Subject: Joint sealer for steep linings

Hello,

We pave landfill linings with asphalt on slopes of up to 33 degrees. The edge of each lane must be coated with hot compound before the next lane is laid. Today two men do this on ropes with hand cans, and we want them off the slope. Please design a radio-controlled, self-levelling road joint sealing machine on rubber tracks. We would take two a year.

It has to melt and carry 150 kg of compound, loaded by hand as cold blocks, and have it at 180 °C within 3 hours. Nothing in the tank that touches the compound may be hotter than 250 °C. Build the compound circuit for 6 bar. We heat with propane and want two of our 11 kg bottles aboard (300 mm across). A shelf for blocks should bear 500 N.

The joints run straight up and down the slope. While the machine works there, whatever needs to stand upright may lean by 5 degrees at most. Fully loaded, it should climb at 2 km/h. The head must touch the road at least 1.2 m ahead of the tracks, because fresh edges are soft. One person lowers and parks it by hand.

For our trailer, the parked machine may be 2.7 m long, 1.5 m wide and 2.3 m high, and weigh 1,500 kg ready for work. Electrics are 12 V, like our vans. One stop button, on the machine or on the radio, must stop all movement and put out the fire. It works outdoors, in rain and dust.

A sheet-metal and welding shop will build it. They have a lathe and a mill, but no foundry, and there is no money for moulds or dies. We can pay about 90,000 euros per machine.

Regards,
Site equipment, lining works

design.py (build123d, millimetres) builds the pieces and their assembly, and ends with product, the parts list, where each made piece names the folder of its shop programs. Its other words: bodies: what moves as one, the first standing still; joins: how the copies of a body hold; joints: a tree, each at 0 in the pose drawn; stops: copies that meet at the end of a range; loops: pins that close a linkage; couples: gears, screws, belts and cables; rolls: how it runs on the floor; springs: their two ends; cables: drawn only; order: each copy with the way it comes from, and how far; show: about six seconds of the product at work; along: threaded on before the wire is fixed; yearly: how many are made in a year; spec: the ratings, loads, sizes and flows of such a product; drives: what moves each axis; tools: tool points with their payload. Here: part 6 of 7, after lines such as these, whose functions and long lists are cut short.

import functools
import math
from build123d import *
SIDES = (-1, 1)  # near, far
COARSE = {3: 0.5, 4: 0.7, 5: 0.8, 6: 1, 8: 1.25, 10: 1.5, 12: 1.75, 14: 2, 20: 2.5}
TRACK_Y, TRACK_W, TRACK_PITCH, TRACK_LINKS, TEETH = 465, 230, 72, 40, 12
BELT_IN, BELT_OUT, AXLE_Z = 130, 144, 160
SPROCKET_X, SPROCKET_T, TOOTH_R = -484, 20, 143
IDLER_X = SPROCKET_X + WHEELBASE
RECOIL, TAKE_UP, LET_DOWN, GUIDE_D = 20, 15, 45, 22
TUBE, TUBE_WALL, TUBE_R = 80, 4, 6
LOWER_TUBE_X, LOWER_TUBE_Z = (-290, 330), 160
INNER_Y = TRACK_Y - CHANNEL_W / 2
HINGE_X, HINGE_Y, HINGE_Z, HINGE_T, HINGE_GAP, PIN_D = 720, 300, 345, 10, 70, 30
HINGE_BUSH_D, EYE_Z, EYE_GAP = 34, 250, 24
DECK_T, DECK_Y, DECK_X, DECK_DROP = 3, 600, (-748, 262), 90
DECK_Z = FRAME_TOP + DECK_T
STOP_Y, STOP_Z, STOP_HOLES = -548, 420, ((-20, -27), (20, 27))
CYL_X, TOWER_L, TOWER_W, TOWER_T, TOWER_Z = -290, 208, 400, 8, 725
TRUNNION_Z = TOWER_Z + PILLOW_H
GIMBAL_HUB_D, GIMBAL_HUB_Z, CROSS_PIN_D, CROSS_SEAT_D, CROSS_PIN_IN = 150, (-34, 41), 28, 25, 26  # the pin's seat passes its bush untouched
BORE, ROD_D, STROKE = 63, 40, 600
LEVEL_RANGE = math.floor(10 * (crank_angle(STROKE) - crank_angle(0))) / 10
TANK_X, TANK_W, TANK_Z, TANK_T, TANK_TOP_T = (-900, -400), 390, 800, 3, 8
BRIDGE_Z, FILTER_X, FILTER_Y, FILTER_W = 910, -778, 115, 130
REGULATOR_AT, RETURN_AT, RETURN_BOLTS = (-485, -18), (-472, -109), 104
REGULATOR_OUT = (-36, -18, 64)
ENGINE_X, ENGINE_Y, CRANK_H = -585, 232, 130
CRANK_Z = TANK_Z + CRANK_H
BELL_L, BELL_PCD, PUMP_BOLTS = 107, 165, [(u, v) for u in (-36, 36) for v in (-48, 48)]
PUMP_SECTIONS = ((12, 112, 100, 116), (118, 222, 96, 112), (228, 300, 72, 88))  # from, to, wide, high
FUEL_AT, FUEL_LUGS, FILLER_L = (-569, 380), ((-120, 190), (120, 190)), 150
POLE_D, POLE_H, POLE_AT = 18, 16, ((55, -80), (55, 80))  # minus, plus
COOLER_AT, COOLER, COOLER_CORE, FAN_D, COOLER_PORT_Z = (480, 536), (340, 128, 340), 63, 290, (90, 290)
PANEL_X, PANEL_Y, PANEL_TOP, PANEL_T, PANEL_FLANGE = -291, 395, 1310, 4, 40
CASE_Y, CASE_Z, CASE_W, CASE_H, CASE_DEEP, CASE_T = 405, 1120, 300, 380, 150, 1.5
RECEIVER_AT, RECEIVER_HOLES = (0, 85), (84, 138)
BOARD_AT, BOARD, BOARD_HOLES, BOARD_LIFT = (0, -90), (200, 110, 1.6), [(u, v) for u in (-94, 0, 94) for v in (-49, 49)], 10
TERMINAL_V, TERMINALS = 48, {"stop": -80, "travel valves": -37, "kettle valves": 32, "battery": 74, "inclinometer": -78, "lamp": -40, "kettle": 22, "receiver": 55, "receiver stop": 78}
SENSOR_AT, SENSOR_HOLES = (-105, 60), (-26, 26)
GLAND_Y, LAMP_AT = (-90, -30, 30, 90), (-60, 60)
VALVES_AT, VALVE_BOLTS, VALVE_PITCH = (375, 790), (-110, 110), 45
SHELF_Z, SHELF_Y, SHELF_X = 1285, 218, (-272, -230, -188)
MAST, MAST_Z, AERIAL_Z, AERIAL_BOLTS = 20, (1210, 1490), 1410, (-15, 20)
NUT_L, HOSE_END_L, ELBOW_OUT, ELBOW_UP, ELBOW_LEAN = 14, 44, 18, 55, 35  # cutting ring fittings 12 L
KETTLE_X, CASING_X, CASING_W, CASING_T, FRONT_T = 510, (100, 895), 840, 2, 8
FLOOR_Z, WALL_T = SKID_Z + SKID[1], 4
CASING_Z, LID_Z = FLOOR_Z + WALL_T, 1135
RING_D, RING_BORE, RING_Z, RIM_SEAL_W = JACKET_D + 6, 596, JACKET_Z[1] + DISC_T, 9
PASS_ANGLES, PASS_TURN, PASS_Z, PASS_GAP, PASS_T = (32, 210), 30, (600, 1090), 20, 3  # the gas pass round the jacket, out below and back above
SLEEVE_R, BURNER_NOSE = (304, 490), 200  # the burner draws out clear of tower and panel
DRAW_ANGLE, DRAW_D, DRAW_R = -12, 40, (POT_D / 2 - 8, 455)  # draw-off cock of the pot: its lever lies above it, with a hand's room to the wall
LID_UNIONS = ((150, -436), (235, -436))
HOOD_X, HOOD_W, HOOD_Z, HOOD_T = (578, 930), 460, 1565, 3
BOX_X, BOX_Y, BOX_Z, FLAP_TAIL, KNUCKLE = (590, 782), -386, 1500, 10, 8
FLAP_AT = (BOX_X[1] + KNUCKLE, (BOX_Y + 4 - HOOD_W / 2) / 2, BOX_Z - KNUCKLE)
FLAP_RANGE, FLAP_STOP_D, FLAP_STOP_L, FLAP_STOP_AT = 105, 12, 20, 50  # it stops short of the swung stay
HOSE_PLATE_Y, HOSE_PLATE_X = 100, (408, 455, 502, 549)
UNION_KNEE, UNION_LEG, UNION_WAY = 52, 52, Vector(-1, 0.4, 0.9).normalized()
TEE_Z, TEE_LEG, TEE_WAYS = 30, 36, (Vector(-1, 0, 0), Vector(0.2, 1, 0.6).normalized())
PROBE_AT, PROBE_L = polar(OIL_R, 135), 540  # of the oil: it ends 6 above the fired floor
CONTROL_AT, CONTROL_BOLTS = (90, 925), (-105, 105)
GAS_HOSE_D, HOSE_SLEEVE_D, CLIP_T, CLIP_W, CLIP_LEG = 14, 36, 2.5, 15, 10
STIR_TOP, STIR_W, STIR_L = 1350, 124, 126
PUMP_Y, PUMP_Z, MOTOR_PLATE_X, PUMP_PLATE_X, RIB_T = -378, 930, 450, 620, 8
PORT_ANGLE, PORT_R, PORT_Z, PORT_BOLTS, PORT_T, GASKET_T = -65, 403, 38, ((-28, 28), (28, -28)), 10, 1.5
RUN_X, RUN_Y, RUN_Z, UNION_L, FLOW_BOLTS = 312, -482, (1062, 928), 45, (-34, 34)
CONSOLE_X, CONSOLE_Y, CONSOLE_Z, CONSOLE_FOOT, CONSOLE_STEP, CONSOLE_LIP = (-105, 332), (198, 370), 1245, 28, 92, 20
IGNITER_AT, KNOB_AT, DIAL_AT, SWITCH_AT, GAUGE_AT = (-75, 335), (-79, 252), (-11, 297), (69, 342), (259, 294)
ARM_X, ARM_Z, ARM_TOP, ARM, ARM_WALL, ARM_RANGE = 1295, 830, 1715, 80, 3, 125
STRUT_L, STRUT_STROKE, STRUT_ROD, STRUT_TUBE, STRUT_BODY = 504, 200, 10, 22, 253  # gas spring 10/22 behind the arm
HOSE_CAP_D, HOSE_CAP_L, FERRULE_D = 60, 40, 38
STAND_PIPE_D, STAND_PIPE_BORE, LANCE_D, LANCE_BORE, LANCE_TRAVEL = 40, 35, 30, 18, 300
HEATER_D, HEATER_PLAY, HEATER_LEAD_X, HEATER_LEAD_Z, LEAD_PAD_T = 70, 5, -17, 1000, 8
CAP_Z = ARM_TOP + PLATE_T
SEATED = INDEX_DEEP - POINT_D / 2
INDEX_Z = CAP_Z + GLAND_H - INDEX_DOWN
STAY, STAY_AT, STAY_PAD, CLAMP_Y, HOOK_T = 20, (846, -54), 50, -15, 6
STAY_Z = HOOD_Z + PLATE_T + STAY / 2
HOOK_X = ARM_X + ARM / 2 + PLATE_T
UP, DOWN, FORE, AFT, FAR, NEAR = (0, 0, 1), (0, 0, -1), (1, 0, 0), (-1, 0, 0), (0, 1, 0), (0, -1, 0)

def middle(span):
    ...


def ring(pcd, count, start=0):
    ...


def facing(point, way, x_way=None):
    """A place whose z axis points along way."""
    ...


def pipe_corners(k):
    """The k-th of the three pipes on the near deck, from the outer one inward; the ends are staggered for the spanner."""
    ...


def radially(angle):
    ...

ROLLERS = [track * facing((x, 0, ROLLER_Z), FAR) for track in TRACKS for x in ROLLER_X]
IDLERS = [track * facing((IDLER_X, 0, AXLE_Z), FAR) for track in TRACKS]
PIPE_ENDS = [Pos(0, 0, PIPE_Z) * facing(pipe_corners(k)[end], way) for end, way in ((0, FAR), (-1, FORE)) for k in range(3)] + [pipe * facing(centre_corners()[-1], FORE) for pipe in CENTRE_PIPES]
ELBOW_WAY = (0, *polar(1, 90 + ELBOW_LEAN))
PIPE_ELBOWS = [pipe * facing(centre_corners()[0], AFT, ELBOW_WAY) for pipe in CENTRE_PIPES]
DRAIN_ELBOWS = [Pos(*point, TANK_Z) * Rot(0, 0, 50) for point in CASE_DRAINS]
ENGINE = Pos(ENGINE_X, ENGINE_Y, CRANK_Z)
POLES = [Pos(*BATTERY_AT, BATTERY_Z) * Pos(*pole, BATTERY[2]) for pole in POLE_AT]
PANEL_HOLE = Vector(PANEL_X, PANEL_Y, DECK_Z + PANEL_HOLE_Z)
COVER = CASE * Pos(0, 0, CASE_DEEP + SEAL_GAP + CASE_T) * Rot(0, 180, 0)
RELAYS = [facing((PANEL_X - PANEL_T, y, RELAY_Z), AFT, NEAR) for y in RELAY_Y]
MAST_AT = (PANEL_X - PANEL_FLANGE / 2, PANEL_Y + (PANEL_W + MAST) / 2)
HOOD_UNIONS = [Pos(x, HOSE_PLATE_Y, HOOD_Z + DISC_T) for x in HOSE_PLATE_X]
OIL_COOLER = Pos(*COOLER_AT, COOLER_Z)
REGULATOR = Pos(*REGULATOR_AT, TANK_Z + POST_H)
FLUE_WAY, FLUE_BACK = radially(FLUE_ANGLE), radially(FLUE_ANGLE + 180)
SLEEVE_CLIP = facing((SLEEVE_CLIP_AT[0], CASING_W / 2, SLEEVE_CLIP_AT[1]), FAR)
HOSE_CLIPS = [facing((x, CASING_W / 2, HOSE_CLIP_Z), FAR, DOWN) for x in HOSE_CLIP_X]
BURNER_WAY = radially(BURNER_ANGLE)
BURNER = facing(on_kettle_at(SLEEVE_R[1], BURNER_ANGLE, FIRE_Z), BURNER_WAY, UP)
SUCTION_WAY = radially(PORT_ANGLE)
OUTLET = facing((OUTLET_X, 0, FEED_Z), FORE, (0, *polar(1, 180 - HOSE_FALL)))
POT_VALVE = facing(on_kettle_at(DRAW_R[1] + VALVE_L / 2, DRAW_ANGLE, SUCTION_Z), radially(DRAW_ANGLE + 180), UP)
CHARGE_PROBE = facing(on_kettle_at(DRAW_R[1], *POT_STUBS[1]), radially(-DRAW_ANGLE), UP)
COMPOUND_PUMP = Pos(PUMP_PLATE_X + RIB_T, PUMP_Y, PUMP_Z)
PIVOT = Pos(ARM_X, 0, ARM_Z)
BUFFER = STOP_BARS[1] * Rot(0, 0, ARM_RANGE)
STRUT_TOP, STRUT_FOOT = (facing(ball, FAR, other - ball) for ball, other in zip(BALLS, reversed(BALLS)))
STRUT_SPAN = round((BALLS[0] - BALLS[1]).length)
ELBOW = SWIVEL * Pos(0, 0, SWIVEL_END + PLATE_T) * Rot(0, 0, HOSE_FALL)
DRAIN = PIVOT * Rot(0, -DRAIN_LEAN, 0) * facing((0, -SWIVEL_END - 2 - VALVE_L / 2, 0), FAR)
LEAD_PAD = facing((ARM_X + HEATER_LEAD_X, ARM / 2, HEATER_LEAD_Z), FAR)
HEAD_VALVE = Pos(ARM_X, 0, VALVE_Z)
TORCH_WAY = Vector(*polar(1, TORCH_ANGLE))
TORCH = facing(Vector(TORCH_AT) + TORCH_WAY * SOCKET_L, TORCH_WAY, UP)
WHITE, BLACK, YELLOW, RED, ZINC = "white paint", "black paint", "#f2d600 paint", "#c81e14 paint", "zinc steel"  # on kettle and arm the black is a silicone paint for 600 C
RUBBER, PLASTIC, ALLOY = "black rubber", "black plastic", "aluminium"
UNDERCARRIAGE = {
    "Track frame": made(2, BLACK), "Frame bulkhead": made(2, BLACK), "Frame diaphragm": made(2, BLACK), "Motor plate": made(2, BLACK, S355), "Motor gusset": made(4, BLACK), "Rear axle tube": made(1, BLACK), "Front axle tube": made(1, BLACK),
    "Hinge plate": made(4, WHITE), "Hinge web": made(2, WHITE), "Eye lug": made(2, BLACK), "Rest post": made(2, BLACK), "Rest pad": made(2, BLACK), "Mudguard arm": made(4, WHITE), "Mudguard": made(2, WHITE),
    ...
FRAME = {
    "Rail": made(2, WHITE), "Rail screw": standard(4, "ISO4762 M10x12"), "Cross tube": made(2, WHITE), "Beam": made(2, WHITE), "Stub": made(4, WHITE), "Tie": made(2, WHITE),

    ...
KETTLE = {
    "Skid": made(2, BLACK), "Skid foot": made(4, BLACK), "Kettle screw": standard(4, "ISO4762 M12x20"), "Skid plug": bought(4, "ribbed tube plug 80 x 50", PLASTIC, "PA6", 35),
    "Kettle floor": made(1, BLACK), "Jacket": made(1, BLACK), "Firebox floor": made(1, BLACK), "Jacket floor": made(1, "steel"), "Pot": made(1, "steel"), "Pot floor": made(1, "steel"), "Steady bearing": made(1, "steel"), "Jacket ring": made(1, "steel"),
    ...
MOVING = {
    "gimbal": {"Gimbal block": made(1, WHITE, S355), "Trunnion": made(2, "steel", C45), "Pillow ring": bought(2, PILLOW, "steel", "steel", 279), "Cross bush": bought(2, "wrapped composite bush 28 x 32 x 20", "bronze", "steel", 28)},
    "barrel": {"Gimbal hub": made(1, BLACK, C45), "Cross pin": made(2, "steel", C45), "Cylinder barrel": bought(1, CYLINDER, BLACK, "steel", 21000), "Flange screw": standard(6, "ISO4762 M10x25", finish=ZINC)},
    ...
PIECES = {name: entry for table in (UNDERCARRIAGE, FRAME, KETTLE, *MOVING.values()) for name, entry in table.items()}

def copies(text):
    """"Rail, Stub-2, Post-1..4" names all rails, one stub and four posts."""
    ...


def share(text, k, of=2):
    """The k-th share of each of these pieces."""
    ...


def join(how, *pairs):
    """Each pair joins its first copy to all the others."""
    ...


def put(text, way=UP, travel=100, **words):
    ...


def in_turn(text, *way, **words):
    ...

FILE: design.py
def group(name, *steps, way=UP, travel=100):
    """Built aside, then put in."""
    return [{"group": name, "steps": list(steps)}, put("@" + name, way, travel)]


def hinge(name, on, moves, at, axis, **words):
    return {"name": name, "type": "hinge", "on": on, "moves": moves, "at": list(at), "axis": list(axis), **words}


SIDE_NAMES = ("near", "far")
WHEELS = [f"roller {k + 1}" for k in range(6)] + [f"{side} idler" for side in SIDE_NAMES]
bodies = {"undercarriage": [], "upper frame": copies(", ".join([*FRAME, *KETTLE])), **{name: copies(", ".join(table)) for name, table in MOVING.items()}}
for k, side in enumerate(SIDE_NAMES):
    bodies[f"{side} sprocket"] = copies(share("Travel drive hub, Sprocket, Sprocket screw", k))
    bodies[f"{side} yoke"] = copies(share("Yoke arm, Yoke back, Yoke rod, Spring seat-1..2, Cage washer, Cage nut, Idler axle, Guide bush, Idler bolt, Idler bearing inner ring, Shim-13..16", k))
    bodies[f"{side} idler"] = copies(share("Idler hub, Idler rim, Idler bearing outer ring", k))
for k in range(6):
    bodies[WHEELS[k]] = copies(share("Roller, Bearing outer ring-1..12", k, 6))
bodies["undercarriage"] = [name for name in copies(", ".join(UNDERCARRIAGE)) if not any(name in listed for listed in bodies.values())]

joins = join(
    "weld",  # MAG fillet welds; those of tanks and pipes are tight, and the corners of folded trays are welded shut as well
    "Track frame-1, Frame bulkhead-1, Frame diaphragm-1, Motor plate-1, Front axle tube", "Track frame-2, Frame bulkhead-2, Frame diaphragm-2, Motor plate-2, Front axle tube",
    "Rear axle tube, Motor plate, Motor gusset, Eye lug, Rest post", "Motor plate-1, Motor gusset-1..2", "Motor plate-2, Motor gusset-3..4", "Front axle tube, Hinge plate", "Hinge web-1, Hinge plate-1..2", "Hinge web-2, Hinge plate-3..4", "Rest post-1, Rest pad-1", "Rest post-2, Rest pad-2",
    "Hinge plate-1, Mudguard arm-1, Mudguard arm-3", "Hinge plate-4, Mudguard arm-2, Mudguard arm-4", "Mudguard-1, Mudguard arm-1, Mudguard arm-3", "Mudguard-2, Mudguard arm-2, Mudguard arm-4",
    "Yoke back-1, Yoke arm-1..2, Yoke rod-1", "Yoke back-2, Yoke arm-3..4, Yoke rod-2",
    "Rail-1, Cross tube, Stub-1, Stub-3, Wing-1, Near deck, Lashing boss-1, Stop plate, Deck end-1", "Rail-2, Cross tube, Stub-2, Stub-4, Wing-2, Far deck, Lashing boss-2, Deck end-2..3",
    "Beam-1, Cross tube-1, Stub-1, Stub-3, Tie, Tower wall, Tank tub, Centre deck", "Beam-2, Cross tube-1, Stub-2, Stub-4, Tie, Tower wall, Tank tub, Centre deck", "Cross tube-2, Hinge boss, Centre cradle-2", "Centre deck, Centre cradle-1",
    "Near deck, Pipe cradle, Stop plate, Deck end-1, Lashing boss-1", "Far deck, Stand wall, Panel, Battery tray, Cooler bar, Deck end-2..3, Lashing boss-2", "Bottle deck, Bottle holder, Deck foot",
    "Tower wall-1, Tower top", "Tower wall-2, Tower top, Spine", "Spine foot, Spine, Centre deck",
    "Tank tub, Tank end, Tank back, Tank top", "Tank top, Tank end, Tank back, Post, Filler neck, Engine plate", "Engine plate, Stand wall", "Panel, Mast", "Enclosure, Cover post, Hose shelf",
    "Skid-1, Skid foot-1..2", "Skid-2, Skid foot-3..4", "Kettle floor, Skid, Jacket, Casing, Front wall, Oil pocket",
    "Jacket, Firebox floor, Jacket floor, Jacket ring, Flue stub, Burner sleeve, Oil pocket, Pocket top, Return stub, Pot stub, Oil stub, Pass rib, Pass baffle, Pass end",
    "Pot, Pot floor, Jacket ring, Suction stub, Return stub, Pot stub", "Pot floor, Steady bearing", "Jacket ring, Oil riser", "Pass shroud, Pass rib, Pass end, Pass stub", "Uptake, Flue stub, Pass stub-1", "Flue, Pass stub-2",
    "Suction riser, Suction stub, Pocket top, Pump seat", "Pocket top, Oil pocket, Pump seat", "Oil pocket", "Suction stub, Strainer", "Feed pipe, Port flange, Manifold", "Vessel, Vessel end, Vessel foot, Vessel neck",
    "Pump rib, Pump tie", "Motor rib, Pump tie",
    "Casing, Front wall, Side bar, Rear bar, Recess", "Front wall, Bracket, Bracket gusset, Torch socket", "Bracket, Bracket gusset, Pinch pad",
    "Lid, Hood wall, Hood top, Stirrer cheek, Table, Bearing pad", "Table rib, Table, Lid", "Hood top, Hood wall, Hose plate, Stay pad", "Hood wall, Table, Loading box, Flap stop, Flue guard", "Table, Wear plate", "Loading box, Table, Chute, Hinge knuckles, Switch tab",
    "Stirrer top, Stirrer cheek", "Flap, Hinge barrel", "Stirrer shaft, Paddle, Paddle brace", "Paddle brace, Paddle", "Slide, Cheek, Far cheek", "Stop bar, Cheek, Far cheek", "Buffer bar, Cheek, Far cheek",
    "Arm tube, Arm root, Cap boss, Handle, Clamp pad, Lead pad, Strut lug", "Stand pipe, Arm root", "Head tube, Head neck, Head cap, Head flange-1, Shoe", "Head flange-2, Outlet bell", "Shoe, Shoe cap", "Stay slider, Stay hook",
) + join(
    "press",  # tube plugs hold by their ribs and grommets by a lip behind the wall, both left out
    "Idler hub-1, Idler rim-1", "Idler hub-2, Idler rim-2", "Hinge boss-1, Hinge bush-1..2", "Hinge boss-2, Hinge bush-3..4", "Gimbal block, Trunnion, Cross bush", "Gimbal hub, Cross pin",
    "Rail-1, Frame plug-1, Frame plug-5", "Rail-2, Frame plug-2, Frame plug-6", "Beam-1, Frame plug-3", "Beam-2, Frame plug-4", "Skid-1, Skid plug-1, Skid plug-3", "Skid-2, Skid plug-2, Skid plug-4", "Mast, Mast plug",
    "Stop plate, Stop grommet", "Panel, Panel grommet", "Head lever, Head grip", "Drain lever, Drain grip", "Pot lever, Pot grip",
) + join(
    "clamp",
    *[f"Pipe saddle-{k}, Outer pipe, Middle pipe, Inner pipe" for k in (1, 2, 3)], "Centre saddle-1, Centre pipe", "Centre saddle-2, Centre pipe", "Master switch, Battery", "Hose thermostat, Outlet nipple",
) + join(
    "crimp",  # the nut of each fitting swages its cutting ring into the pipe
    *[f"{pipe} pipe, Pipe coupling-{k + 1}, Pipe coupling-{k + 4}" for k, pipe in enumerate(("Outer", "Middle", "Inner"))], *[f"Centre pipe-{k}, Pipe coupling-{k + 6}, Pipe elbow-{k}" for k in (1, 2, 3)],
) + join(
    "glue",  # seal and mat are self-adhesive, wool, linings and packing are set in water glass, the buffer in silicone
    "Enclosure cover, Cover seal", "Jacket, Wool, Fire lining, Fire board", "Kettle floor, Flue wool", "Buffer bar, Arm buffer", "Jacket ring, Rim seal", "Battery tray, Battery mat",
) + join(
    "tie",  # each strap is sewn to its ratchet at one end and wound on the spindle at the other
    "Bottle strap, Bottle holder-1, Gas bottle, Ratchet-1", "Spare strap, Bottle holder-2, Ratchet-2",
)

TRUNNION_AT = (CYL_X, 0, TRUNNION_Z)
UNSEATED = 360 * SEATED / COARSE[8] + 180
joints = [
    *[hinge(f"{name} track", "undercarriage", f"{name} sprocket", (SPROCKET_X, side * TRACK_Y, AXLE_Z), FAR) for name, side in zip(SIDE_NAMES, SIDES)],
    *[hinge(f"{name} recoil", "undercarriage", f"{name} yoke", (IDLER_X, side * TRACK_Y, AXLE_Z), FORE, type="slide", range=[-RECOIL, 0]) for name, side in zip(SIDE_NAMES, SIDES)],
    *[hinge(name, "undercarriage" if k < 6 else name.replace("idler", "yoke"), name, place.position, FAR) for k, (name, place) in enumerate(zip(WHEELS, ROLLERS + IDLERS))],
    hinge("level", "undercarriage", "upper frame", (HINGE_X, 0, HINGE_Z), FAR, range=[0, LEVEL_RANGE]),
    hinge("trunnion", "upper frame", "gimbal", TRUNNION_AT, FAR),  # this and the cross pivot turn only as far as the pinned rod lets them
    hinge("cross pivot", "gimbal", "barrel", TRUNNION_AT, FORE),
    hinge("stroke", "barrel", "rod", TRUNNION_AT, DOWN, type="slide", range=[0, STROKE]),
    hinge("engine", "upper frame", "crankshaft", ENGINE.position, FAR),
    hinge("compound pump", "upper frame", "pump shaft", COMPOUND_PUMP.position, FORE),
    hinge("agitator", "upper frame", "agitator", (KETTLE_X, 0, LID_Z), UP),
    hinge("flap", "upper frame", "flap", FLAP_AT, FAR, range=[0, FLAP_RANGE], holds_by="hand"),
    hinge("drain", "upper frame", "drain lever", DRAIN.position, DRAIN.x_axis.direction, range=[0, 90], holds_by=["Drain lever-1", "Drain valve-1"]),
    hinge("draw off", "upper frame", "pot lever", POT_VALVE.position, POT_VALVE.x_axis.direction, range=[0, 90], holds_by=["Pot lever-1", "Pot valve-1"]),
    hinge("stay", "upper frame", "stay", (*STAY_AT, STAY_Z), DOWN, range=[0, 90], after={"stay clamp": 540}, holds_by=["Stay spring-1", "Stay-1"]),
    hinge("arm", "upper frame", "arm", PIVOT.position, FAR, range=[0, ARM_RANGE], after={"stay clamp": 540, "stay": 90}, holds_by="hand"),  # lowered by hand; parked, the clamped stay holds it, and at work it rides on its head
    hinge("strut swing", "arm", "strut tube", STRUT_TOP.position, FAR),
    hinge("strut stroke", "strut tube", "strut rod", STRUT_TOP.position, STRUT_FOOT.x_axis.direction, type="slide", range=[STRUT_SPAN - STRUT_L, STRUT_SPAN - STRUT_L + STRUT_STROKE]),
    hinge("stay clamp", "arm", "clamp lever", (HOOK_X, CLAMP_Y, STAY_Z), FORE, type="screw", pitch=COARSE[10], range=[0, 540]),  # this and the lance screw can also be turned right out
    hinge("lance clamp", "arm", "lance screw", (ARM_X, 0, INDEX_Z), AFT, type="screw", pitch=COARSE[8], range=[0, UNSEATED]),
    hinge("lance", "arm", "lance", (ARM_X, 0, CAP_Z), UP, type="turn-slide", range=[0, LANCE_TRAVEL], after={"lance clamp": UNSEATED}, holds_by=["Lance screw-1", "Lance-1"]),
    hinge("head valve", "lance", "head lever", HEAD_VALVE.position, FORE, range=[0, 90], holds_by=["Head lever-1", "Head valve-1"]),
]  # with their screws out, the arm's slide and the stay's slider are set 0 to 120 further forward in steps of 20; they are listed as fixed


def cable(d, finish, start, *points, end):
    """A hose or lead that leaves along start and arrives along end. It passes a place along its z; a body's name holds for the points after it."""
    body, places, held = "upper frame", [], {}
    for point in points:
        if isinstance(point, str):
            body = point
        elif isinstance(point, Location):
            held[len(places)] = point.z_axis.direction
            places.append((body, point.position))
        else:
            places.append((body, Vector(*point)))
    legs = [(b - a).normalized() for (_, a), (_, b) in zip(places, places[1:])]
    ways = [held.get(k, way) for k, way in enumerate([Vector(start), *[a + b for a, b in zip(legs, legs[1:])], Vector(end)])]
    return {"d": d, "finish": finish, "through": [[name, [round(c, 1) for c in place], [round(c, 3) for c in way.normalized()]] for (name, place), way in zip(places, ways)]}


def tied(ties, hose):
    """The places of one hose of a bundle in its ties."""
    return [tie * Pos(*hose[:2]) for tie in ties]

def cable_tie(place, bundle):
    outermost = lambda way: max((Vector(u, v) + way * (d + 2.5) / 2 for u, v, d in bundle), key=way.dot)
    loop = [place * facing(outermost(Vector(u, v)), (-v, u, 0), UP) for u, v in ring(2, 8)]
    return cable(2.5, PLASTIC, loop[0].z_axis.direction, *loop, loop[0], end=loop[0].z_axis.direction)


def in_clip(clip, d, way):
    r = d / 2 + CLIP_T
    return facing((clip * Pos(CLIP_LEG + r, 0, r)).position, way)


def in_sleeve(aside):
    """The way of the sleeve that leads the torch's hose and the heaters' lead down past the flue."""
    return [Pos(aside, -aside, 0) * place for place in (facing((570, 300, 1590), (0.45, 1, -0.3), (1, -0.45, 0)), facing((680, 440, 1440), (0.6, 0.5, -1), (1, 0, 0.6)), facing((738, 482, 1220), DOWN), in_clip(SLEEVE_CLIP, HOSE_SLEEVE_D, DOWN))]


def valve_port(section, row, side, d=16):
    """The middle of an elbowed hose end on the valve bank: section 0 is the inlet, side 1 is above."""
    return PANEL_X + (28, 70)[row], VALVES_AT[0] + (section - 2.5) * VALVE_PITCH, VALVES_AT[1] + side * (66 + d / 2)


def coil_plug(section, side):
    return PANEL_X + 193, VALVES_AT[0] + (section - 2.5) * VALVE_PITCH, VALVES_AT[1] + side * 26


def relay_socket(k):
    return (RELAYS[k] * Pos(0, -60, 16)).position


def terminal(name, edge, aside=0):
    """A terminal on the lower (-1) or upper (1) edge of the controller board."""
    return PANEL_X + CASE_T + BOARD_LIFT + 7, CASE_Y + BOARD_AT[0] + TERMINALS[name] + aside, CASE_Z + BOARD_AT[1] + edge * TERMINAL_V


def through_gland(k):
    """Two points that take a lead from the enclosure down through a gland."""
    return [(PANEL_X + 95, CASE_Y + GLAND_Y[k], CASE_Z - CASE_H / 2 + z) for z in (11, -29)]


def pump_port(k, side):
    start, stop, wide, high = PUMP_SECTIONS[k]
    return ENGINE_X + side * (wide / 2 + (45 if side > 0 else 28)), ENGINE_Y - BELL_L - stop + 22, CRANK_Z


def shelf(k, above):
    return SHELF_X[k], SHELF_Y, SHELF_Z + WALL_T + (72 if above else -58)


def hood(k, above):
    return HOOD_UNIONS[k].position + (Vector(0, 0, UNION_KNEE) + UNION_WAY * UNION_LEG if above else Vector(0, 0, -58))


def gas_tee(k):
    return HOOD_UNIONS[0].position + Vector(0, 0, TEE_Z) + TEE_WAYS[k] * TEE_LEG


def stop_way(up):
    """One pair's way across the frame and under the near deck to the stop button."""
    return [(x, y, z + up) for x, y, z in ((-100, 60, 690), (-85, -90, 630), (-60, -200, 520), (-20, -300, 430), (-10, -365, 370), (20, -470, 366), (130, STOP_Y, 405), (DECK_X[1] - 30, STOP_Y, STOP_Z), (DECK_X[1] + 15, STOP_Y, STOP_Z))]


def drive_hose(side, k):
    """From the hinge back along the undercarriage to a travel drive's k-th port."""
    y, z = side * (205 + 16 * k), LOWER_TUBE_Z + TUBE / 2 + 9
    return ["undercarriage", (560, y, z + 25), (LOWER_TUBE_X[1], y, z), (LOWER_TUBE_X[0], y, z), (SPROCKET_X - 25 * (k - 1), side * (INNER_Y - 141), AXLE_Z + 2)]


def hose_at(coupling):
    return (coupling * Pos(0, 0, HOSE_END_L)).position


def track_lines(k):
    """The way out and first points of a track's three hoses: two from its spool, and the case drain from the tank."""
    drain = DRAIN_ELBOWS[k] * Pos(HOSE_END_L, 0, 24)
    return [*[[(0.3, -1, -0.3), valve_port(2 + k, row, -1, 14)] for row in (0, 1)], [drain.x_axis.direction, drain.position, (-350, 205 + 10 * k, 820), (-270, 214, 765 - 16 * k)]]


WRAP, GAS, LEAD, LIVE = "#f0b010 plastic", "#f07818 rubber", "dark grey rubber", "red rubber"
BELOW_CONSOLE, COOLER_PORTS = CONSOLE_Z - 40, [(OIL_COOLER * Pos(-COOLER[0] / 2 - 22, (COOLER_CORE - COOLER[1]) / 2, z)).position for z in COOLER_PORT_Z]
GAS_LOOP = [(-585, -65, 1020), (-640, -52, 1030), (-660, 0, 1030), (-635, 48, 1030), (-580, 68, 1025), (-400, 90, 1015), (-225, 160, 1005)]  # reaches the bottle in either holder
ARCH = [(10, 28, 20), (-10, 28, 20), (0, 0, 40), (0, -27, GAS_HOSE_D)]  # in each tie: two hoses, the sleeve, the gas hose
ARCH_TIES = [facing((-225, 245, 1650), (0.45, 0, 1), FAR), facing((0, 238, 1810), (1, 0, 0.15), FAR)]
PAIR, PAIR_TIE = [(0, 0, 32), (-25, 0, 18)], facing((275, -275, 1425), (-0.4, -1, -0.5), (1, -0.4, 0))
HEATED = [(0, 23, 8), (0, 0, 38)]  # the arm heater's lead on the compound hose
HEATED_WAY = [((935, 155, 1046), (-0.07, 0.94, -0.32)), ((952, 236, 994), (0.42, 0.59, -0.68)), ((1013, 261, 922), (0.73, -0.12, -0.66)),
              ((1085, 216, 873), (0.65, -0.7, -0.29)), ((1148, 141, 858), (0.75, -0.65, -0.1))]
HEATED_AT = [facing(point, way, Vector(UP).cross(Vector(way))) for point, way in HEATED_WAY]
# Oil circuit: tank, suction filters, three pump sections (59 l/min), valve bank (inlet 0), cooler, return filter, tank.
#   Above 140 bar the inlet unloads the third section, so the pumps take 41 N m at most of the engine's 45, and 36 N m at the relief's 180 bar.
#   Spool 1 works the cylinder, 2 the near track, 3 the far track; the third hose of each track is its case drain, which ends in the tank.
#   Spool 4 drives the compound pump through the flow valve, with port reliefs at 130 bar (57 N m); spool 5 the agitator, with port reliefs at 110 bar (375 N m). Each has two hoses and reverses.
#   The throttled flow makes 7 kW of heat at the engine's full speed; cooler and tank then keep the oil 35 K above the air.
hydraulics = [
    cable(20, WRAP, (1, 0.6, 0), pump_port(0, 1), (-425, 110, 950), (-335, 180, 925), valve_port(0, 0, 1, 20), end=(0.1, 1, -0.3)),
    cable(20, WRAP, (1, 0, 0.3), pump_port(1, 1), (-448, -58, 950), (-430, 10, 965), (-400, 110, 975), (-300, 165, 930), valve_port(0, 1, 1, 20), end=(0.3, 1, -0.3)),
    cable(20, WRAP, (1, 0.5, 0), pump_port(2, 1), (-425, -70, 930), (-400, 50, 915), (-320, 125, 890), (-185, 170, 810), valve_port(0, 1, -1, 20), end=(-0.5, 1, -0.1)),
    cable(26, RUBBER, (0.4, 1, 0.3), (RETURN_AT[0] + 50, RETURN_AT[1] + 44, TANK_Z + 25), (-412, 50, 865), (-370, 170, 855), (-310, 205, 835), (-265, 220, 785), (-240, 225, 715), (-200, 255, 665), (-90, 335, 670), (40, 460, 630), COOLER_PORTS[0], end=FORE),
    cable(26, RUBBER, (0.7, 0.7, -1), valve_port(0, 0, -1, 26), (-200, 320, 685), (-95, 420, 700), (60, 495, 740), COOLER_PORTS[1], end=FORE),
    cable(26, RUBBER, (-0.7, 0, -1), pump_port(0, -1), (-690, 55, 865), (FILTER_X + 62, 105, 835), end=(-0.7, 1, -0.3)),
    cable(26, RUBBER, (-0.2, 1, -0.8), pump_port(1, -1), (-685, -43, 873), (FILTER_X + 50, -70, 820), end=(-0.9, -1, -0.8)),
    cable(26, RUBBER, (-0.6, 0, -1), pump_port(2, -1), (-675, -150, 870), (FILTER_X + 65, -140, 835), end=(-1, 0.3, -0.5)),
    *[cable(14, RUBBER, FAR, "barrel", (CYL_X, 62, TRUNNION_Z + GIMBAL_HUB_Z[1] + 70 + 40 * k), "upper frame", (-230 + 20 * k, 135, 935 + 30 * k), (-190 + 20 * k, 225, 895), valve_port(1, k, 1, 14), end=(-0.6, 1, -0.1)) for k in (0, 1)],
    *[cable(18, WRAP, DOWN, shelf(k, False), (SHELF_X[k], SHELF_Y, 980), (SHELF_X[k] + 6, 260, 905), valve_port(4, k, 1, 18), end=(0, 1, -0.2)) for k in (0, 1)],
    cable(18, WRAP, (1, 0, 0), valve_port(5, 1, 1, 18), (-110, 460, 890), (-40, 360, 860), (-70, 255, 770), (-150, 240, 800), end=(-0.5, 0, 1)),
    cable(14, RUBBER, (0, 1, 0.3), valve_port(5, 0, 1, 14), (-215, 555, 900), (-118, 540, 915), (-112, 400, 925), (-118, 270, 1000), (-124, 245, 1300), (-205, 270, 1440), end=(-0.5, 0.2, 1)),  # the agitator's other hose, into the sleeve
    cable(14, RUBBER, (-0.5, 0, 1), (-150, 240, 800), (-161, 244, 900), (-160, 242, 1310), (-222, 266, 1420), end=(-0.4, 0.2, 1)),  # the same hose without its wrap, into the sleeve
    *[cable(14, RUBBER, *start, (-175 + 16 * k, 215, 690), (-170 + 16 * k, 0, 655), (-130 + 16 * k, -215, 620), (-50 + 24 * k, -320, 615), (pipe_corners(k)[0][0], -400, 580 - 8 * k), hose_at(PIPE_ENDS[k]), end=(0, -1, -0.3))
      for k, start in enumerate(track_lines(0))],
    *[cable(14, RUBBER, *start, (-195 + 12 * k, 280 - 30 * k, 680), (-170 + 8 * k, 130, 690), (-160, -40 + 10 * k, 690 - 18 * k), (-154, -165 + 35 * k, 620), (PIPE_ELBOWS[k] * Pos(ELBOW_UP, 0, ELBOW_OUT)).position, end=-Vector(ELBOW_WAY))
      for k, start in enumerate(track_lines(1))],
    *[cable(14, RUBBER, FORE, hose_at(PIPE_ENDS[3 + k]), (880 + 28 * k, -430 + 26 * k, 425), "undercarriage", (835 + 14 * k, -290 + 14 * k, 315), (700, -230 + 16 * k, 265), *drive_hose(-1, 2 - k), end=(-1, -0.3, -0.5)) for k in range(3)],
    *[cable(14, RUBBER, FORE, hose_at(PIPE_ENDS[6 + k]), (965 - 18 * k, -30 + 20 * k, 335), "undercarriage", (880 - 10 * k, 130 + 18 * k, 265), (700, 195 + 16 * k, 245), *drive_hose(1, k), end=(-1, 0.3, -0.5)) for k in range(3)],
    cable(20, RUBBER, UP, shelf(0, True), *tied(ARCH_TIES, ARCH[0]), (337, 195, 1775), hood(3, True), end=-UNION_WAY),
    cable(20, RUBBER, UP, shelf(1, True), *tied(ARCH_TIES, ARCH[1]), (320, 180, 1760), hood(2, True), end=-UNION_WAY),
    cable(40, LEAD, UP, (-225, 275, CASE_Z + CASE_H / 2), *ARCH_TIES, (280, 172, 1742), hood(1, True), end=-UNION_WAY),
    cable(16, RUBBER, DOWN, hood(1, False), (410, 65, 1440), (KETTLE_X - 84, 16, STIR_TOP + 66), end=(0.3, -1, -0.3)),
    cable(16, RUBBER, (0.2, 0, -1), (HOSE_PLATE_X[1] - 60, HOSE_PLATE_Y + 40, HOOD_Z + 90), (375, 135, 1520), (370, 60, 1415), (KETTLE_X - 84, -16, STIR_TOP + 42), end=(0.6, -1, -0.1)),  # out of the sleeve
    cable(18, RUBBER, (-1, -0.4, -0.2), hood(2, False), (385, 0, 1515), *tied([PAIR_TIE], PAIR[1]), (175, -400, 1320), (*LID_UNIONS[0], LID_Z + 72), end=DOWN),
    cable(16, RUBBER, (-0.5, -1, -0.4), hood(3, False), (515, 70, 1510), (HOSE_PLATE_X[1], HOSE_PLATE_Y - 26, HOOD_Z - 32), end=(-1, 0, 0.2)),  # into the sleeve to the flow valve
    cable(32, LEAD, (-1, -0.5, 0), (HOSE_PLATE_X[1], HOSE_PLATE_Y - 26, HOOD_Z - 32), (385, -40, 1505), PAIR_TIE, (240, -395, 1325), (*LID_UNIONS[1], LID_Z + 72), end=(0, -0.2, -1)),
    cable(12, ZINC, DOWN, (*LID_UNIONS[0], LID_Z - 58), (LID_UNIONS[0][0], -440, 880), (195, -465, 803), (RUN_X - 8, RUN_Y, 803), end=FORE),
    cable(12, ZINC, (0, -0.4, -1), (*LID_UNIONS[1], LID_Z - 58), (RUN_X - 72, RUN_Y + 8, RUN_Z[0] - 8), end=(0.2, -1, 0)),
    cable(12, RUBBER, (0.4, -0.5, -1), (RUN_X + 85, RUN_Y - 30, RUN_Z[0] - 6), (420, -505, 990), (MOTOR_PLATE_X - 28, PUMP_Y - 50, PUMP_Z), end=(0, 1, -0.5)),
    cable(12, RUBBER, (-0.2, 0, -1), (RUN_X + 85, RUN_Y - 30, RUN_Z[1] - 6), (388, -468, 878), (MOTOR_PLATE_X - 68, PUMP_Y - 50, PUMP_Z - 4), end=(0, 0.3, 1)),
]
supplies = [
    # The heated compound hose is 600 long: its bow opens from radius 120 to 170 as the slide goes out. It falls all the way, so that pump and drain valve empty it after work; head and lance are warmed with the torch.
    cable(38, RUBBER, -OUTLET.x_axis.direction, (OUTLET * Pos(-60, 0, 34)).position, *HEATED_AT, (ELBOW * Pos(-60, 0, 34)).position, end=ELBOW.x_axis.direction),
    cable(GAS_HOSE_D, GAS, (-1, -0.5, 0.9), (REGULATOR * Pos(*REGULATOR_OUT)).position, *GAS_LOOP, (SHELF_X[2], 210, 1100), shelf(2, False), end=UP),
    cable(GAS_HOSE_D, GAS, UP, shelf(2, True), *tied(ARCH_TIES, ARCH[3]), (170, 185, 1715), (300, 115, 1618), gas_tee(0), end=-TEE_WAYS[0]),
    cable(GAS_HOSE_D, GAS, TEE_WAYS[1], gas_tee(1), (480, 225, 1640), *in_sleeve(-5), *[in_clip(clip, GAS_HOSE_D, FORE) for clip in HOSE_CLIPS],
          (1000, 410, 850), (1130, 340, 915), (1330, 290, 870), (1470, 320, 835), (1520, 350, 910), (TORCH * Pos(0, 0, 475)).position, end=-TORCH_WAY),  # free only ahead of the kettle
    cable(HOSE_SLEEVE_D, LEAD, (0, 1, 0.5), (HOSE_PLATE_X[2] + 20, HOSE_PLATE_Y + 44, HOOD_Z + 4), *in_sleeve(0), in_sleeve(0)[-1] * Pos(0, 0, 30), end=DOWN),
    cable(14, RUBBER, DOWN, hood(0, False), (385, 170, 1330), (365, 265, 1235), (GAUGE_AT[0] + 48, GAUGE_AT[1], CONSOLE_Z - 22), end=AFT),
    cable(10, ZINC, AFT, (GAUGE_AT[0] - 48, GAUGE_AT[1], CONSOLE_Z - 22), (100, 285, 1200), (45, 240, 1100), (30, 215, 800), (-10, 225, 640), (-75, 215, 560), (BURNER * Pos(0, 0, 70)).position, end=(1, -0.5, -0.1)),  # steel gas pipe, outside the casing
    cable(10, RUBBER, (-1, 0, 0.4), (FUEL_AT[0] - 100, FUEL_AT[1] + 120, DECK_Z + 188), (-760, 470, 695), (-805, 470, 850), (-790, 480, 1000), (ENGINE_X - 175, ENGINE_Y + 250, CRANK_Z + 125), end=(0.3, 0, 1)),  # petrol
]
ties = [cable_tie(place, bundle) for places, bundle in ((ARCH_TIES, ARCH), ([PAIR_TIE], PAIR), (HEATED_AT[::2], HEATED)) for place in places]
# Supply rails
#   12 V battery, 44 Ah, charged at 50 A by the engine, behind the master switch: starter and the engine's key switch (150 A, 25 mm2);
#     through the 30 A fuse (20 A at most, 4 mm2) the cooler's fan (7 A) and, behind relay 1, the board (its own 15 A fuse);
#     through the 40 A fuse and relay 2, which the burner switch closes, the compound hose (100 W) and the arm's heating sleeve (200 W): 30 A at 14.2 V, 6 mm2, and 4 mm2 on to the arm.
#     Hose and sleeve each have a thermostat at 180 C, and a thermal cut-out at 220 C in series with it.
#   12 V switched, 13 A at most, behind the board's stop relay: ten spool coils and the dump coil (1.5 A each, pulsed, one MOSFET each, five at a time), the engine's fuel solenoid
#     and the regulator's shut-off valve on the valve loom, with a minus core from the kettle terminal; burner control, blower and gas valve (3 A) on the kettle loom.
#   5 V, 0.3 A, from the board's regulator: processor. Receiver, inclinometer and lid switch take the fused 12 V.
#   Track drives, cylinder, agitator and compound pump are hydraulic, 180 bar; their brakes and load-holding valves open with the oil pressure.
#   The stop has two channels, each with a pair of its own: the button's first contact and the receiver's stop contact feed the coil of the board's relay,
#     its second contact that of relay 1, from a 3 A fuse in that relay's socket.
#     Either drops every valve, the engine, the heaters and the gas of burner and torch. The processor reads the board's relay back, and closes it again only on the radio's start command.
#   The lid switch stops the agitator. With the upper frame more than 5 degrees off level, the processor holds the tracks to 0.5 km/h.
#   The thermostat sets, and the thermometer shows, the compound's temperature; the oil probe limits the jacket to 220 C.
MINUS, STARTER_STUD, FUSED = ((pole * Pos(x, 0, z)).position for pole, x, z in ((POLES[0], 0, POLE_H + 2), (POLES[1], -70, 46), (POLES[1], -19, 46)))
HOSE_TERMINAL, LEAD_GLAND = (OUTLET * Pos(-70, -24, 34)).position, LEAD_PAD * Pos(0, 0, LEAD_PAD_T + 30) * Rot(180, 0, 0)
electrics = [
    cable(10, LIVE, (-0.3, -1, 0), STARTER_STUD, (-225, 450, 685), PANEL_HOLE + Vector(0, 8, 0), (-392, 400, 705), (-745, 400, 712), (-792, 400, 790), (ENGINE_X - 183, 400, CRANK_Z - 50), end=(0.4, 0, 1)),
    cable(10, RUBBER, (-1, 0, 0.2), MINUS, PANEL_HOLE + Vector(0, -8, 0), (-358, 390, 750), (-375, 390, 835), (ENGINE_X + 115, 390, CRANK_Z - 70), end=AFT),
    *[cable(5, colour, (1, 0, -0.4), terminal("battery", -1, -side * 2.6), *[Vector(p) + Vector(0, side * 2.6, 0) for p in through_gland(3)], *rest, end=end)
      for colour, side, rest, end in ((RUBBER, -1, [(-130, 520, 860), (-75, 500, 780), MINUS], (-0.3, 0, -1)), (LIVE, 1, [(-215, 545, 870), (-290, 590, 830), (-350, 580, 800), (-345, 510, 790), relay_socket(0)], UP))],
    cable(10, LIVE, (-1, 0.3, 0.6), FUSED, (-240, 585, 745), (-325, 590, 755), (-350, 555, 780), relay_socket(1), end=UP),  # both fused leads
    cable(8, LEAD, DOWN, relay_socket(0), (-311, 495, 820), relay_socket(1), end=UP),
    cable(10, LEAD, (-0.5, 0.3, -1), relay_socket(1), (-352, 555, 820), (-330, 595, 840), (-270, 600, 890), (-215, 585, 1100), (-200, 560, 1340), (-205, 400, 1420), (-222, 290, 1480), end=(0, -1, 1)),  # heaters, into the sleeve
    cable(10, LEAD, FAR, (HOSE_PLATE_X[2], HOSE_PLATE_Y + 44, HOOD_Z + 30), *in_sleeve(5), (790, 440, 905), (890, 445, 960), (925, 330, 1070), (945, 160, 1100), HOSE_TERMINAL, end=(0, -1, -0.2)),  # out of the sleeve, to the hose
    cable(8, LEAD, -OUTLET.x_axis.direction, HOSE_TERMINAL, *tied(HEATED_AT, HEATED[0]), facing((ARM_X - 40, 142, ARM_Z), FORE),
          "arm", (ARM_X + 35, 160, ARM_Z + 70), (ARM_X + 20, 150, HEATER_LEAD_Z - 10), LEAD_GLAND, (LEAD_PAD * Pos(0, 0, -6)).position, end=NEAR),  # silicone; tied along the hose, then in a free loop round the swivel's axis
    cable(4, LEAD, (0.3, -1, 0.3), coil_plug(0, 1), (-110, 190, 900), *[(x, y, z - 9) for x, y, z in reversed(GAS_LOOP)], (-530, -58, 975), (-520, -54, 890), (-516, -37, 870),
          (REGULATOR * Pos(-28, 0, -17)).position, end=UP),  # the regulator's shut-off valve: 1.1 m, along the gas hose's loop
    *[cable(4, colour, (1, 0, 0.3), pole, (0, 545 + 40 * side, 690), (250, 560 + 6 * side, 800), *[(OIL_COOLER * Pos(x, 40 + 6 * side, z)).position for x, z in ((-80, COOLER[2] + 20), (0, (COOLER[2] + FAN_D) / 2 + 2))], end=(0.5, 0, -1))
      for colour, side, pole in ((RUBBER, -1, MINUS), (LIVE, 1, FUSED))],  # the cooler's fan
    cable(5, LEAD, (0.3, 0, -1), coil_plug(0, -1), (-125, 300, 690), PANEL_HOLE + Vector(0, 0, 14), (-356, 372, 765), (-372, 365, 850), (ENGINE_X + 115, 360, CRANK_Z - 45), end=AFT),  # the engine's fuel solenoid
    cable(7, LEAD, (1, 0, -0.5), terminal("travel valves", -1), (PANEL_X + 70, CASE_Y + 5, CASE_Z - 160), through_gland(2)[0], end=(1, 1, -1)),  # joins the valve loom
    cable(3, RUBBER, (1, 0, -0.3), terminal("kettle", 1, -10), (PANEL_X + 75, CASE_Y + 20, CASE_Z - 90), through_gland(2)[0], end=DOWN),  # the valve loom's minus, 1.5 mm2
    cable(9, LEAD, (1, 0, -0.2), terminal("kettle valves", -1), *through_gland(2), (-140, 450, 868), (-92, 475, 850), coil_plug(5, 1), end=(0, 0.3, -1)),
    *[cable(5, LEAD, (0.8, -1, 0), coil_plug(k + 1, side), coil_plug(k, side), end=(-0.8, -1, 0)) for k in range(5) for side in SIDES],
    cable(5, LEAD, (0.8, 0, -1), coil_plug(5, 1), coil_plug(5, -1), end=(-0.8, 0, -1)),
    cable(6, LEAD, (1, 0, -0.3), terminal("stop", -1), *through_gland(0), (-120, 240, 860), *stop_way(3), end=FORE),  # the stop's first channel
    cable(5, LEAD, DOWN, relay_socket(0), (-345, 430, 740), (-335, 400, 672), facing(PANEL_HOLE + Vector(0, 0, -16), FORE), (-245, 350, 668), (-200, 270, 635), (-115, 200, 660), *stop_way(-3), end=FORE),  # its second channel
    cable(6, RUBBER, DOWN, (MAST_AT[0] - 30, MAST_AT[1], AERIAL_Z - 45), (-335, 590, 1200), (-280, 580, 900), (-225, 450, 882), *reversed(through_gland(1)), (-215, 372, 1100), (-250, 340, 1290), (PANEL_X + 31, CASE_Y - 16, CASE_Z + RECEIVER_AT[1] + 76), end=(0, 1, -0.2)),
    *[cable(6, LEAD, (0, 0.5, -1), (PANEL_X + 30 + 7 * k, CASE_Y + 79, CASE_Z + RECEIVER_AT[1] + v), (PANEL_X + 30 + 7 * k, CASE_Y + 100, CASE_Z + 20), terminal(name, 1), end=(-0.3, -0.3, -1)) for k, (name, v) in enumerate((("receiver stop", -22), ("receiver", 22)))],
    cable(5, LEAD, FORE, (PANEL_X + 38, CASE_Y + SENSOR_AT[0], CASE_Z + SENSOR_AT[1]), (PANEL_X + 62, CASE_Y - 100, CASE_Z + 15), terminal("inclinometer", 1), end=(-1, 0, -1)),
    cable(4, LEAD, AFT, (COVER * Pos(-LAMP_AT[0], LAMP_AT[1], 40)).position, (PANEL_X + 75, CASE_Y - 50, CASE_Z + 10), terminal("lamp", 1), end=(-1, 0, -1)),
    cable(9, LEAD, (1, 0, 1), terminal("kettle", 1), (PANEL_X + 85, CASE_Y + 40, CASE_Z + 60), *[(PANEL_X + 85, CASE_Y + 40, CASE_Z + CASE_H / 2 + z) for z in (-11, 29)], (-215, 385, 1400), (-222, 285, 1470), end=(0, -1, 1)),  # into the sleeve
    cable(9, LEAD, (0, 0.5, -1), (HOSE_PLATE_X[1] - 20, HOSE_PLATE_Y + 30, HOOD_Z + 50), (400, 185, 1400), (365, 225, 1200), (250, 235, 1165), (120, 300, 1165), (*SWITCH_AT, BELOW_CONSOLE), end=(-0.4, 0.4, 1)),  # out of the sleeve
    *[cable(4, LEAD, (b[0] - a[0], b[1] - a[1], -70), (*a, BELOW_CONSOLE), (*b, BELOW_CONSOLE), end=(b[0] - a[0], b[1] - a[1], 70)) for a, b in ((SWITCH_AT, DIAL_AT), (DIAL_AT, IGNITER_AT), (IGNITER_AT, KNOB_AT))],
    cable(7, LEAD, DOWN, (*KNOB_AT, BELOW_CONSOLE), (-30, 200, 1080), (CASING_X[0] - 35, CONTROL_AT[0] + 60, CONTROL_AT[1] + 70), end=(0.3, 0, -1)),
    cable(4, LEAD, (0.5, 0, -1), (*SWITCH_AT, BELOW_CONSOLE), (160, 330, 1160), (GAUGE_AT[0] - 10, GAUGE_AT[1] + 17, CONSOLE_Z - 62), end=(1, -0.3, 0.3)),
    cable(4, LEAD, (-1, 0.2, 0.3), (KETTLE_X + PROBE_AT[0], PROBE_AT[1], RING_Z + 36), (150, 235, 1185), (70, 205, 1130), (CASING_X[0] - 35, CONTROL_AT[0] + 30, CONTROL_AT[1] + 70), end=(0, -0.3, -1)),
    cable(4, LEAD, (1, 0.3, 0.3), (CHARGE_PROBE * Pos(0, 0, 38)).position, (1005, 150, 700), (930, 330, 740), (905, 430, 760), (800, 440, 780), (500, 440, 880), (200, 445, 970), (90, 432, 1010), (55, 250, 1045), (CASING_X[0] - 35, CONTROL_AT[0], CONTROL_AT[1] + 70), end=(0, -0.3, -1)),
    cable(5, LIVE, DOWN, (CASING_X[0] - 35, CONTROL_AT[0] + 40, CONTROL_AT[1] - 70), (30, 150, 700), (-12, 190, 585), (BURNER * Pos(27, 0, 40)).position, end=(1, -0.3, -0.6)),
    cable(4, LEAD, DOWN, (BOX_X[0] - 12, FLAP_AT[1], BOX_Z - 52), (568, -270, 1400), (568, -190, 1390), (568, 0, 1390), (566, 130, 1380), (520, 190, 1230), (345, 225, 1175), (250, 250, 1178), (120, 315, 1178), (*SWITCH_AT, BELOW_CONSOLE), end=(-0.6, 0.3, 1)),
]


def running_gear(k):
    """Idler, rollers, drive and track of one side."""
    out = (0, SIDES[k], 0)
    mine = lambda text: share(text, k)

    def bearings(kind, pair, wheel):
        return [put(name, way, 25) for end, way in ((1, NEAR), (2, FAR)) for name in (f"{kind} inner ring-{2 * pair + end}, {kind} outer ring-{2 * pair + end}", f"Shim-{2 * wheel + end}")]

    def from_both_sides(text, n, of):
        return [put(share(text, 2 * n + end, 2 * of), way, 45) for end, way in enumerate((NEAR, FAR))]

    steps = [put(mine("Track adjuster"), DOWN, 150), put(mine("Grease valve"), AFT, 32)]
    steps += group(f"yoke {k + 1}", put(mine("Yoke back")), put(mine("Yoke arm"), FORE), put(mine("Yoke rod"), AFT),
                   *[put(mine(name), AFT, 400) for name in ("Spring seat-1..2", "Recoil spring", "Spring seat-3..4", "Cage washer", "Cage nut")], way=FORE, travel=620)  # the spring is caged in a press
    steps += group(f"idler {k + 1}", put(mine("Idler hub")), put(mine("Idler rim"), FAR), put(mine("Idler axle"), FAR, 130), *bearings("Idler bearing", k, 6 + k), way=FORE, travel=250)
    steps += from_both_sides("Guide bush", k, 2) + from_both_sides("Idler bolt", k, 2)
    for n in range(3 * k, 3 * k + 3):
        steps += group(f"roller {n + 1}", put(f"Roller-{n + 1}"), put(f"Roller axle-{n + 1}", FAR, 150), *bearings("Bearing", n, n), way=DOWN)
        steps += from_both_sides("Roller washer", n, 6) + from_both_sides("Roller bolt", n, 6)
    return steps + [put(mine("Travel drive case, Travel drive hub"), out, 240), put(mine("Drive screw"), path=[[0, -SIDES[k] * 180, 0], [-300, 0, 0]]), put(mine("Sprocket"), out, 120), put(mine("Sprocket screw"), out, 40),
                    put(mine("Track"), out, 260, in_place="wound")]  # the endless track is levered on with the adjuster let down


undercarriage = [
    put("Track frame-1"), put("Frame bulkhead-1, Frame diaphragm-1", DOWN, 150), put("Motor plate-1, Front axle tube", FAR), put("Rear axle tube", FAR), *in_turn("Hinge plate", FAR, 800), put("Hinge web", DOWN), put("Motor plate-2", FAR),
    *group("far track frame", put("Track frame-2"), put("Frame bulkhead-2, Frame diaphragm-2", DOWN, 150), way=FAR),
    put("Motor gusset", AFT), put("Eye lug, Rest post"), put("Rest pad"), put("Mudguard arm"), put("Mudguard"), *running_gear(0), *running_gear(1),
]
frame = [
    put("Rail-1"), put("Cross tube", FAR), put("Rail-2", FAR), put("Stub"), put("Beam"), put("Tie"), put("Hinge boss", DOWN), put("Wing"), put("Near deck, Far deck, Centre deck"),
    put("Lashing boss, Deck end, Stop plate, Centre cradle-2", DOWN), put("Pipe cradle, Centre cradle-1"), put("Tower wall, Spine foot"), put("Tower top, Spine"),
    put("Tank tub"), put("Tank end, Tank back", UP, 340), put("Tank top"), put("Post, Filler neck"), put("Stand wall"), put("Engine plate"), put("Panel, Battery tray, Cooler bar"), put("Mast", FAR),
    put("Hinge bush-1, Hinge bush-3", FAR, 35), put("Hinge bush-2, Hinge bush-4", NEAR, 35), put("Frame plug-1..4", AFT, 30), put("Frame plug-5..6", FORE, 30), put("Mast plug"),
    put("Eye bolt-1, Rail screw-1, Rail screw-3, Spine bolt", NEAR), put("Eye bolt-2, Rail screw-2, Rail screw-4", FAR), put("Outer pipe, Middle pipe, Inner pipe"),
    put("Centre pipe", path=[[270, 0, 0], [0, 0, -300]]), put("Pipe elbow", path=[[-NUT_L - 1, 0, 0], [0, -250, 180]]),
    put("Pipe coupling-4..9", FORE, 20), put("Pipe saddle"), put("Centre saddle-1", path=[[0, 0, 10], [0, -60, 0], [0, 0, 200]]), put("Centre saddle-2", DOWN), put("Saddle bolt-1..8"), put("Saddle bolt-9..10", DOWN),
    *group("bottle deck", put("Bottle deck"), put("Bottle holder"), put("Deck foot", DOWN)), put("Foot screw", UP, 20),
    put("Stop base, Stop lid, Stop head", FORE), put("Stop screw, Stop grommet", AFT, 20),
    *group("gimbal", put("Gimbal block"), put("Cross bush-1", AFT), put("Cross bush-2", FORE), put("Trunnion-1", NEAR), put("Trunnion-2", FAR), put("Gimbal hub"), put("Cross pin-1", AFT), put("Cross pin-2", FORE),
           put("Pillow housing-1, Pillow ring-1", NEAR), put("Pillow housing-2, Pillow ring-2", FAR)),
    put("Pillow washer"), put("Pillow bolt", UP, 40),
    put("Suction filter, Return filter head, Return filter cap", UP, 220), put("Filter screw, Drain elbow"), put("Tank gasket, Level eye, Drain plug-1", AFT), put("Tank cover", AFT), put("Hatch bolt", AFT),
    put("Engine block, Engine cowl, Air cleaner, Oil cap, Dipstick, Muffler, Muffler guard, Crankshaft"), put("Engine bolt", DOWN, 30), put("Engine coupling", NEAR, 60), put("Engine coupling screw", FORE, 30),
    put("Bell housing", path=[[0, -170, 0], [0, 0, 500]]), put("Bell bolt", NEAR, 450), put("Pump stack, Pump shaft", path=[[0, -140, 0], [0, 0, 500]]), put("Stack screw", NEAR, 330),
    put("Filter bridge", UP, 110), put("Bridge screw", UP, 20), put("Filler cap, Gas regulator"),
    put("Fuel tank", FAR, 400), put("Fuel tank bolt", DOWN, 30), put("Fuel tank nut", UP, 20), put("Battery mat"), put("Battery"), put("Battery strap", UP, 200), put("Master switch", UP, 20), put("Oil cooler"), put("Deck bolt-5..6"), put("Cooler bolt", UP, 20), put("Panel grommet", FORE, 10),
    put("Valve bank", FORE), put("Valve bolt, Relay", AFT, 20), put("Relay screw", AFT, 20),
    *group("enclosure", put("Enclosure"), put("Cover post", FORE, 160), put("Hose shelf", NEAR), put("Cable gland-1..4", DOWN), put("Cable gland-5"), put("Gland nut-1..4", UP, 15), put("Gland nut-5", DOWN, 15),
           put("Bulkhead union-1..3"), put("Union nut-1..3", DOWN), way=FORE),
    put("Standoff, Receiver, Inclinometer", FORE, 170), put("Controller board", FORE, 170), put("Board screw, Receiver screw, Sensor screw", FORE, 170), put("Receiver nut", AFT, 15),
    *group("cover", put("Enclosure cover"), put("Cover seal", AFT), put("Lamp", FORE), put("Panel nut-5", AFT), way=FORE), put("Cover screw", FORE),
    put("Aerial", AFT), put("Aerial screw", FORE),
]
lid = [
    put("Lid"), put("Bearing pad", DOWN), put("Hood wall"), put("Hood top", AFT), put("Stirrer cheek"), put("Stirrer top, Table rib"), put("Table", NEAR), put("Chute", (0, -1, 1), 200),
    put("Loading box, Flap stop", NEAR, 170), put("Hose plate, Stay pad, Wear plate"), put("Flue guard", FAR), put("Switch tab", AFT),
    put("Hinge knuckles, Hinge barrel", FORE), put("Flap"), put("Lid switch", DOWN, 60), put("Switch nut", DOWN, 30), put("Packing", UP, 230), put("Flange bearing, Flange bearing ring", path=[[0, 0, 12], [-160, 0, 0]]),
    put("Bearing bolt", path=[[0, 0, 75], [-200, 0, 0]]),
    *group("paddle shaft", put("Stirrer shaft"), put("Paddle-1", NEAR), put("Paddle-2", FAR), put("Paddle brace", UP, 320), way=DOWN, travel=170),
    put("Ring screw", AFT), put("Key", FORE, 12), put("Stirrer sleeve", UP, 130), put("Stirrer motor, Stirrer motor shaft", UP, 60), put("Stirrer motor bolt", UP, 30), put("Sleeve screw", AFT),
    put("Bulkhead union-4..5, Gas tee"), *in_turn("Elbow union"), put("Union nut-4..9", DOWN),
]
PASS_WAY = radially(middle(PASS_ANGLES))
PAST_BAR = [[0, 0, 105], [0, 8, 0], [0, 0, 200]]  # the way to the pump's ports, past the casing's side bar
kettle = [
    put("Jacket"), put("Jacket floor", UP, 560), put("Fire lining", DOWN), put("Fire board", DOWN), put("Firebox floor", DOWN), put("Kettle floor", UP, 600), *group("pot", put("Pot floor"), put("Steady bearing"), put("Pot"), put("Jacket ring"), travel=540),
    *group("suction", put("Suction stub"), put("Strainer", radially(PORT_ANGLE + 180)), put("Suction riser"), way=SUCTION_WAY), *in_turn("Oil pocket", SUCTION_WAY, 150), put("Pocket top", UP, 20), put("Pump seat", UP, 20),
    put("Return stub", FORE), put("Pot stub-1", radially(DRAW_ANGLE)), put("Pot stub-2, Oil stub", radially(-DRAW_ANGLE)), put("Flue stub", FLUE_WAY), put("Burner sleeve", BURNER_WAY), put("Oil riser"),
    put("Pass rib, Pass baffle", PASS_WAY), put("Pass shroud", PASS_WAY), *[put(f"Pass end-{k + 1}", radially(angle)) for k, angle in enumerate(PASS_ANGLES)], put("Uptake", UP, 200), put("Pass stub"), put("Flue"),
    put("Skid", DOWN), put("Skid foot", DOWN), put("Recess", NEAR), put("Casing", UP, 700), put("Front wall", FORE), put("Rear bar"), put("Side bar"),
    put("Bracket", FORE), put("Bracket gusset, Torch socket", FORE), put("Pinch pad", FAR),
    put("Burner control", AFT), put("Casing bolt-3..4", AFT), put("Casing nut-3..4", path=[[32, 0, 0], [0, 0, 300]]),
    put("Sleeve clip, Hose clip", FAR), put("Clip bolt", FAR), put("Clip nut", path=[[0, -30, 0], [0, 0, 300]]),
    put("Flue wool", DOWN), put("Wool", in_place="wound"), put("Skid plug-1..2", AFT), put("Skid plug-3..4", FORE),
    put("Drain plug-2, Charge probe", radially(-DRAW_ANGLE), 170), put("Pot valve, Pot lever, Pot grip", radially(DRAW_ANGLE)), put("Pot spout", radially(DRAW_ANGLE)),
    put("Port gasket-1", path=PAST_BAR), put("Burner", BURNER_WAY, BURNER_NOSE + 10), put("Burner bolt"), put("Oil probe", UP, PROBE_L + 10),
    put("Compound pump, Compound pump shaft", path=[[0, 0, 30], [135, 0, 0], [0, 20, 0], [0, 0, 300]]),
    {"group": "pump bracket", "steps": [put("Pump rib"), put("Pump tie", AFT), put("Motor rib", AFT)]}, put("@pump bracket", path=[[-135, 0, 0], [0, -130, 0]]), put("Pump bolt", path=[[-62, 0, 0], [0, -130, 0]]),
    put("Pump coupling", path=[[-120, 0, 0], [0, -130, 0]]), put("Pump coupling screw", NEAR), put("Port gasket-2", path=PAST_BAR),
    {"group": "feed", "steps": [put("Feed pipe"), put("Port flange", DOWN), put("Manifold", FAR)]}, put("@feed", path=PAST_BAR), put("Port bolt", path=PAST_BAR),

    put("Copper ring-1"), put("Return valve", AFT), put("Copper ring-2", FORE), put("Outlet nipple", FORE), put("Hose thermostat", -OUTLET.x_axis.direction, HOSE_CAP_L), put("Rim seal"),
    put("Pump motor, Pump motor shaft", path=[[-48, 0, 0], [0, -120, 0]]), put("Pump motor screw", AFT, 25),
    put("Flow valve", NEAR), put("Casing bolt-1..2", NEAR, 20), put("Casing nut-1..2", path=[[0, 40, 0], [0, 0, 200]]),
    *group("lid", *lid, travel=640), put("Lid screw"), put("Coupling guard", NEAR), put("Riser seal"),
    *group("vessel", put("Vessel"), put("Vessel end-1", AFT), put("Vessel end-2", FORE), put("Vessel foot", DOWN), put("Vessel neck")), put("Hollow screw", UP, 250), put("Vessel screw"), put("Breather", UP, 220),
    put("Union-1, Union-5", AFT), put("Gauge-1", AFT), put("Union-2, Union-6", FORE), put("Tee", FORE), put("Union-3, Union-7", FORE), put("Run plate", FORE), put("Union-4, Coupler plug", FORE), put("Coupler socket", FORE),
    *group("console", put("Console"), put("Igniter, Thermostat, Thermometer, Switch"), put("Panel nut-1..4", DOWN), put("Gas valve", DOWN), put("Valve nut"), put("Gauge seal"), put("Gas gauge")), put("Console screw", UP, 20),
]
arm = [
    *group("fork", put("Slide"), put("Cheek", NEAR), put("Stop bar, Buffer bar", NEAR, 130), put("Far cheek", FAR), way=FORE, travel=220), put("Slide bolt", UP, 130), put("Slide washer", DOWN, 25), put("Slide nut", DOWN, 25),
    put("Pinch nut", FAR, 30), put("Pinch screw", FAR, 30), put("Arm buffer", -BUFFER.x_axis.direction, 40),
    *group("arm", put("Arm root"), put("Stand pipe"), put("Arm tube", UP, 860), put("Cap boss"), put("Handle, Clamp pad, Strut lug", FORE), put("Lead pad", FAR), way=FORE, travel=150),
    *group("swivel", put("Swivel pin"), put("Swivel seal-2", NEAR), put("Swivel seal-1", NEAR), way=FAR, travel=130), put("Swivel screw", FAR), put("Swivel elbow", FAR), put("Drain valve, Drain lever, Drain grip", NEAR),
    put("Strut tube, Strut rod, Strut top stud, Strut foot stud", FAR), put("Pipe heater", UP, 860), put("Lead gland", FAR), put("Arm cap"), put("Arm cap screw"),
    *group("lance", put("Lance"), put("Lance gland"), put("Lance piston", DOWN), put("Lance seal", DOWN), travel=380), put("Gland screw"), put("Lance screw", AFT),
    put("Head valve, Head lever, Head grip"),
    *group("head", put("Head tube"), put("Head neck", DOWN), put("Head cap", AFT), put("Head flange-1", FORE), put("Shoe"), put("Shoe cap-1", NEAR), put("Shoe cap-2", FAR)),
    put("Head gasket", FORE), *group("bell", put("Head flange-2"), put("Outlet bell", FORE), way=FORE), put("Head screw", AFT, 30), put("Head nut", FORE, 60),
    put("Stay stop"), *group("stay", put("Stay"), *group("slider", put("Stay slider"), put("Stay hook", FORE), way=FORE, travel=230), put("Slider bolt"), put("Slider nut", DOWN)), put("Stay spring"), put("Stay bush"), put("Stay bolt"), put("Clamp lever", FORE), put("Torch, Torch grip", TORCH_WAY), put("Torch screw", DOWN, 20),
]
order = [
    *undercarriage,
    *group("upper frame", *frame, *group("kettle", *kettle), put("Kettle screw", DOWN), put("Toggle clamp, Toggle grip"), put("Deck bolt-1..4", UP, 300), put("Deck nut", DOWN, 15), put("Pipe coupling-1..3", FAR, 20)),
    put("Hinge pin-1", NEAR), put("Hinge pin-2", FAR), put("Circlip-1", FAR, 15), put("Circlip-2", NEAR, 15),
    put("Cylinder barrel, Cylinder rod", UP, 620), *in_turn("Flange screw", UP, 1100), put("Eye pin", NEAR, 62), put("Circlip-3", FAR, 15),
    *arm, put("Gas bottle, Bottle valve, Outlet cap", UP, 310), put("Ratchet-1", NEAR), put("Bottle strap", in_place="threaded"), put("Ratchet-2"), put("Spare strap", in_place="threaded"),
]

product = {
    "name": "Road joint sealing machine",
    "yearly": 2,
    "pieces": {name: entry if "bought" in entry else {"folder": name.lower().replace(" ", "_"), **entry} for name, (count, entry) in PIECES.items()},
    "bodies": bodies,
    "joins": joins,
    "joints": joints,
    "loops": [{"between": ["rod", "undercarriage"], "at": [CYL_X, 0, EYE_Z], "axis": list(FAR), "type": "ball"},
              {"between": ["strut rod", "upper frame"], "at": list(STRUT_FOOT.position), "axis": list(FAR), "type": "ball"}],
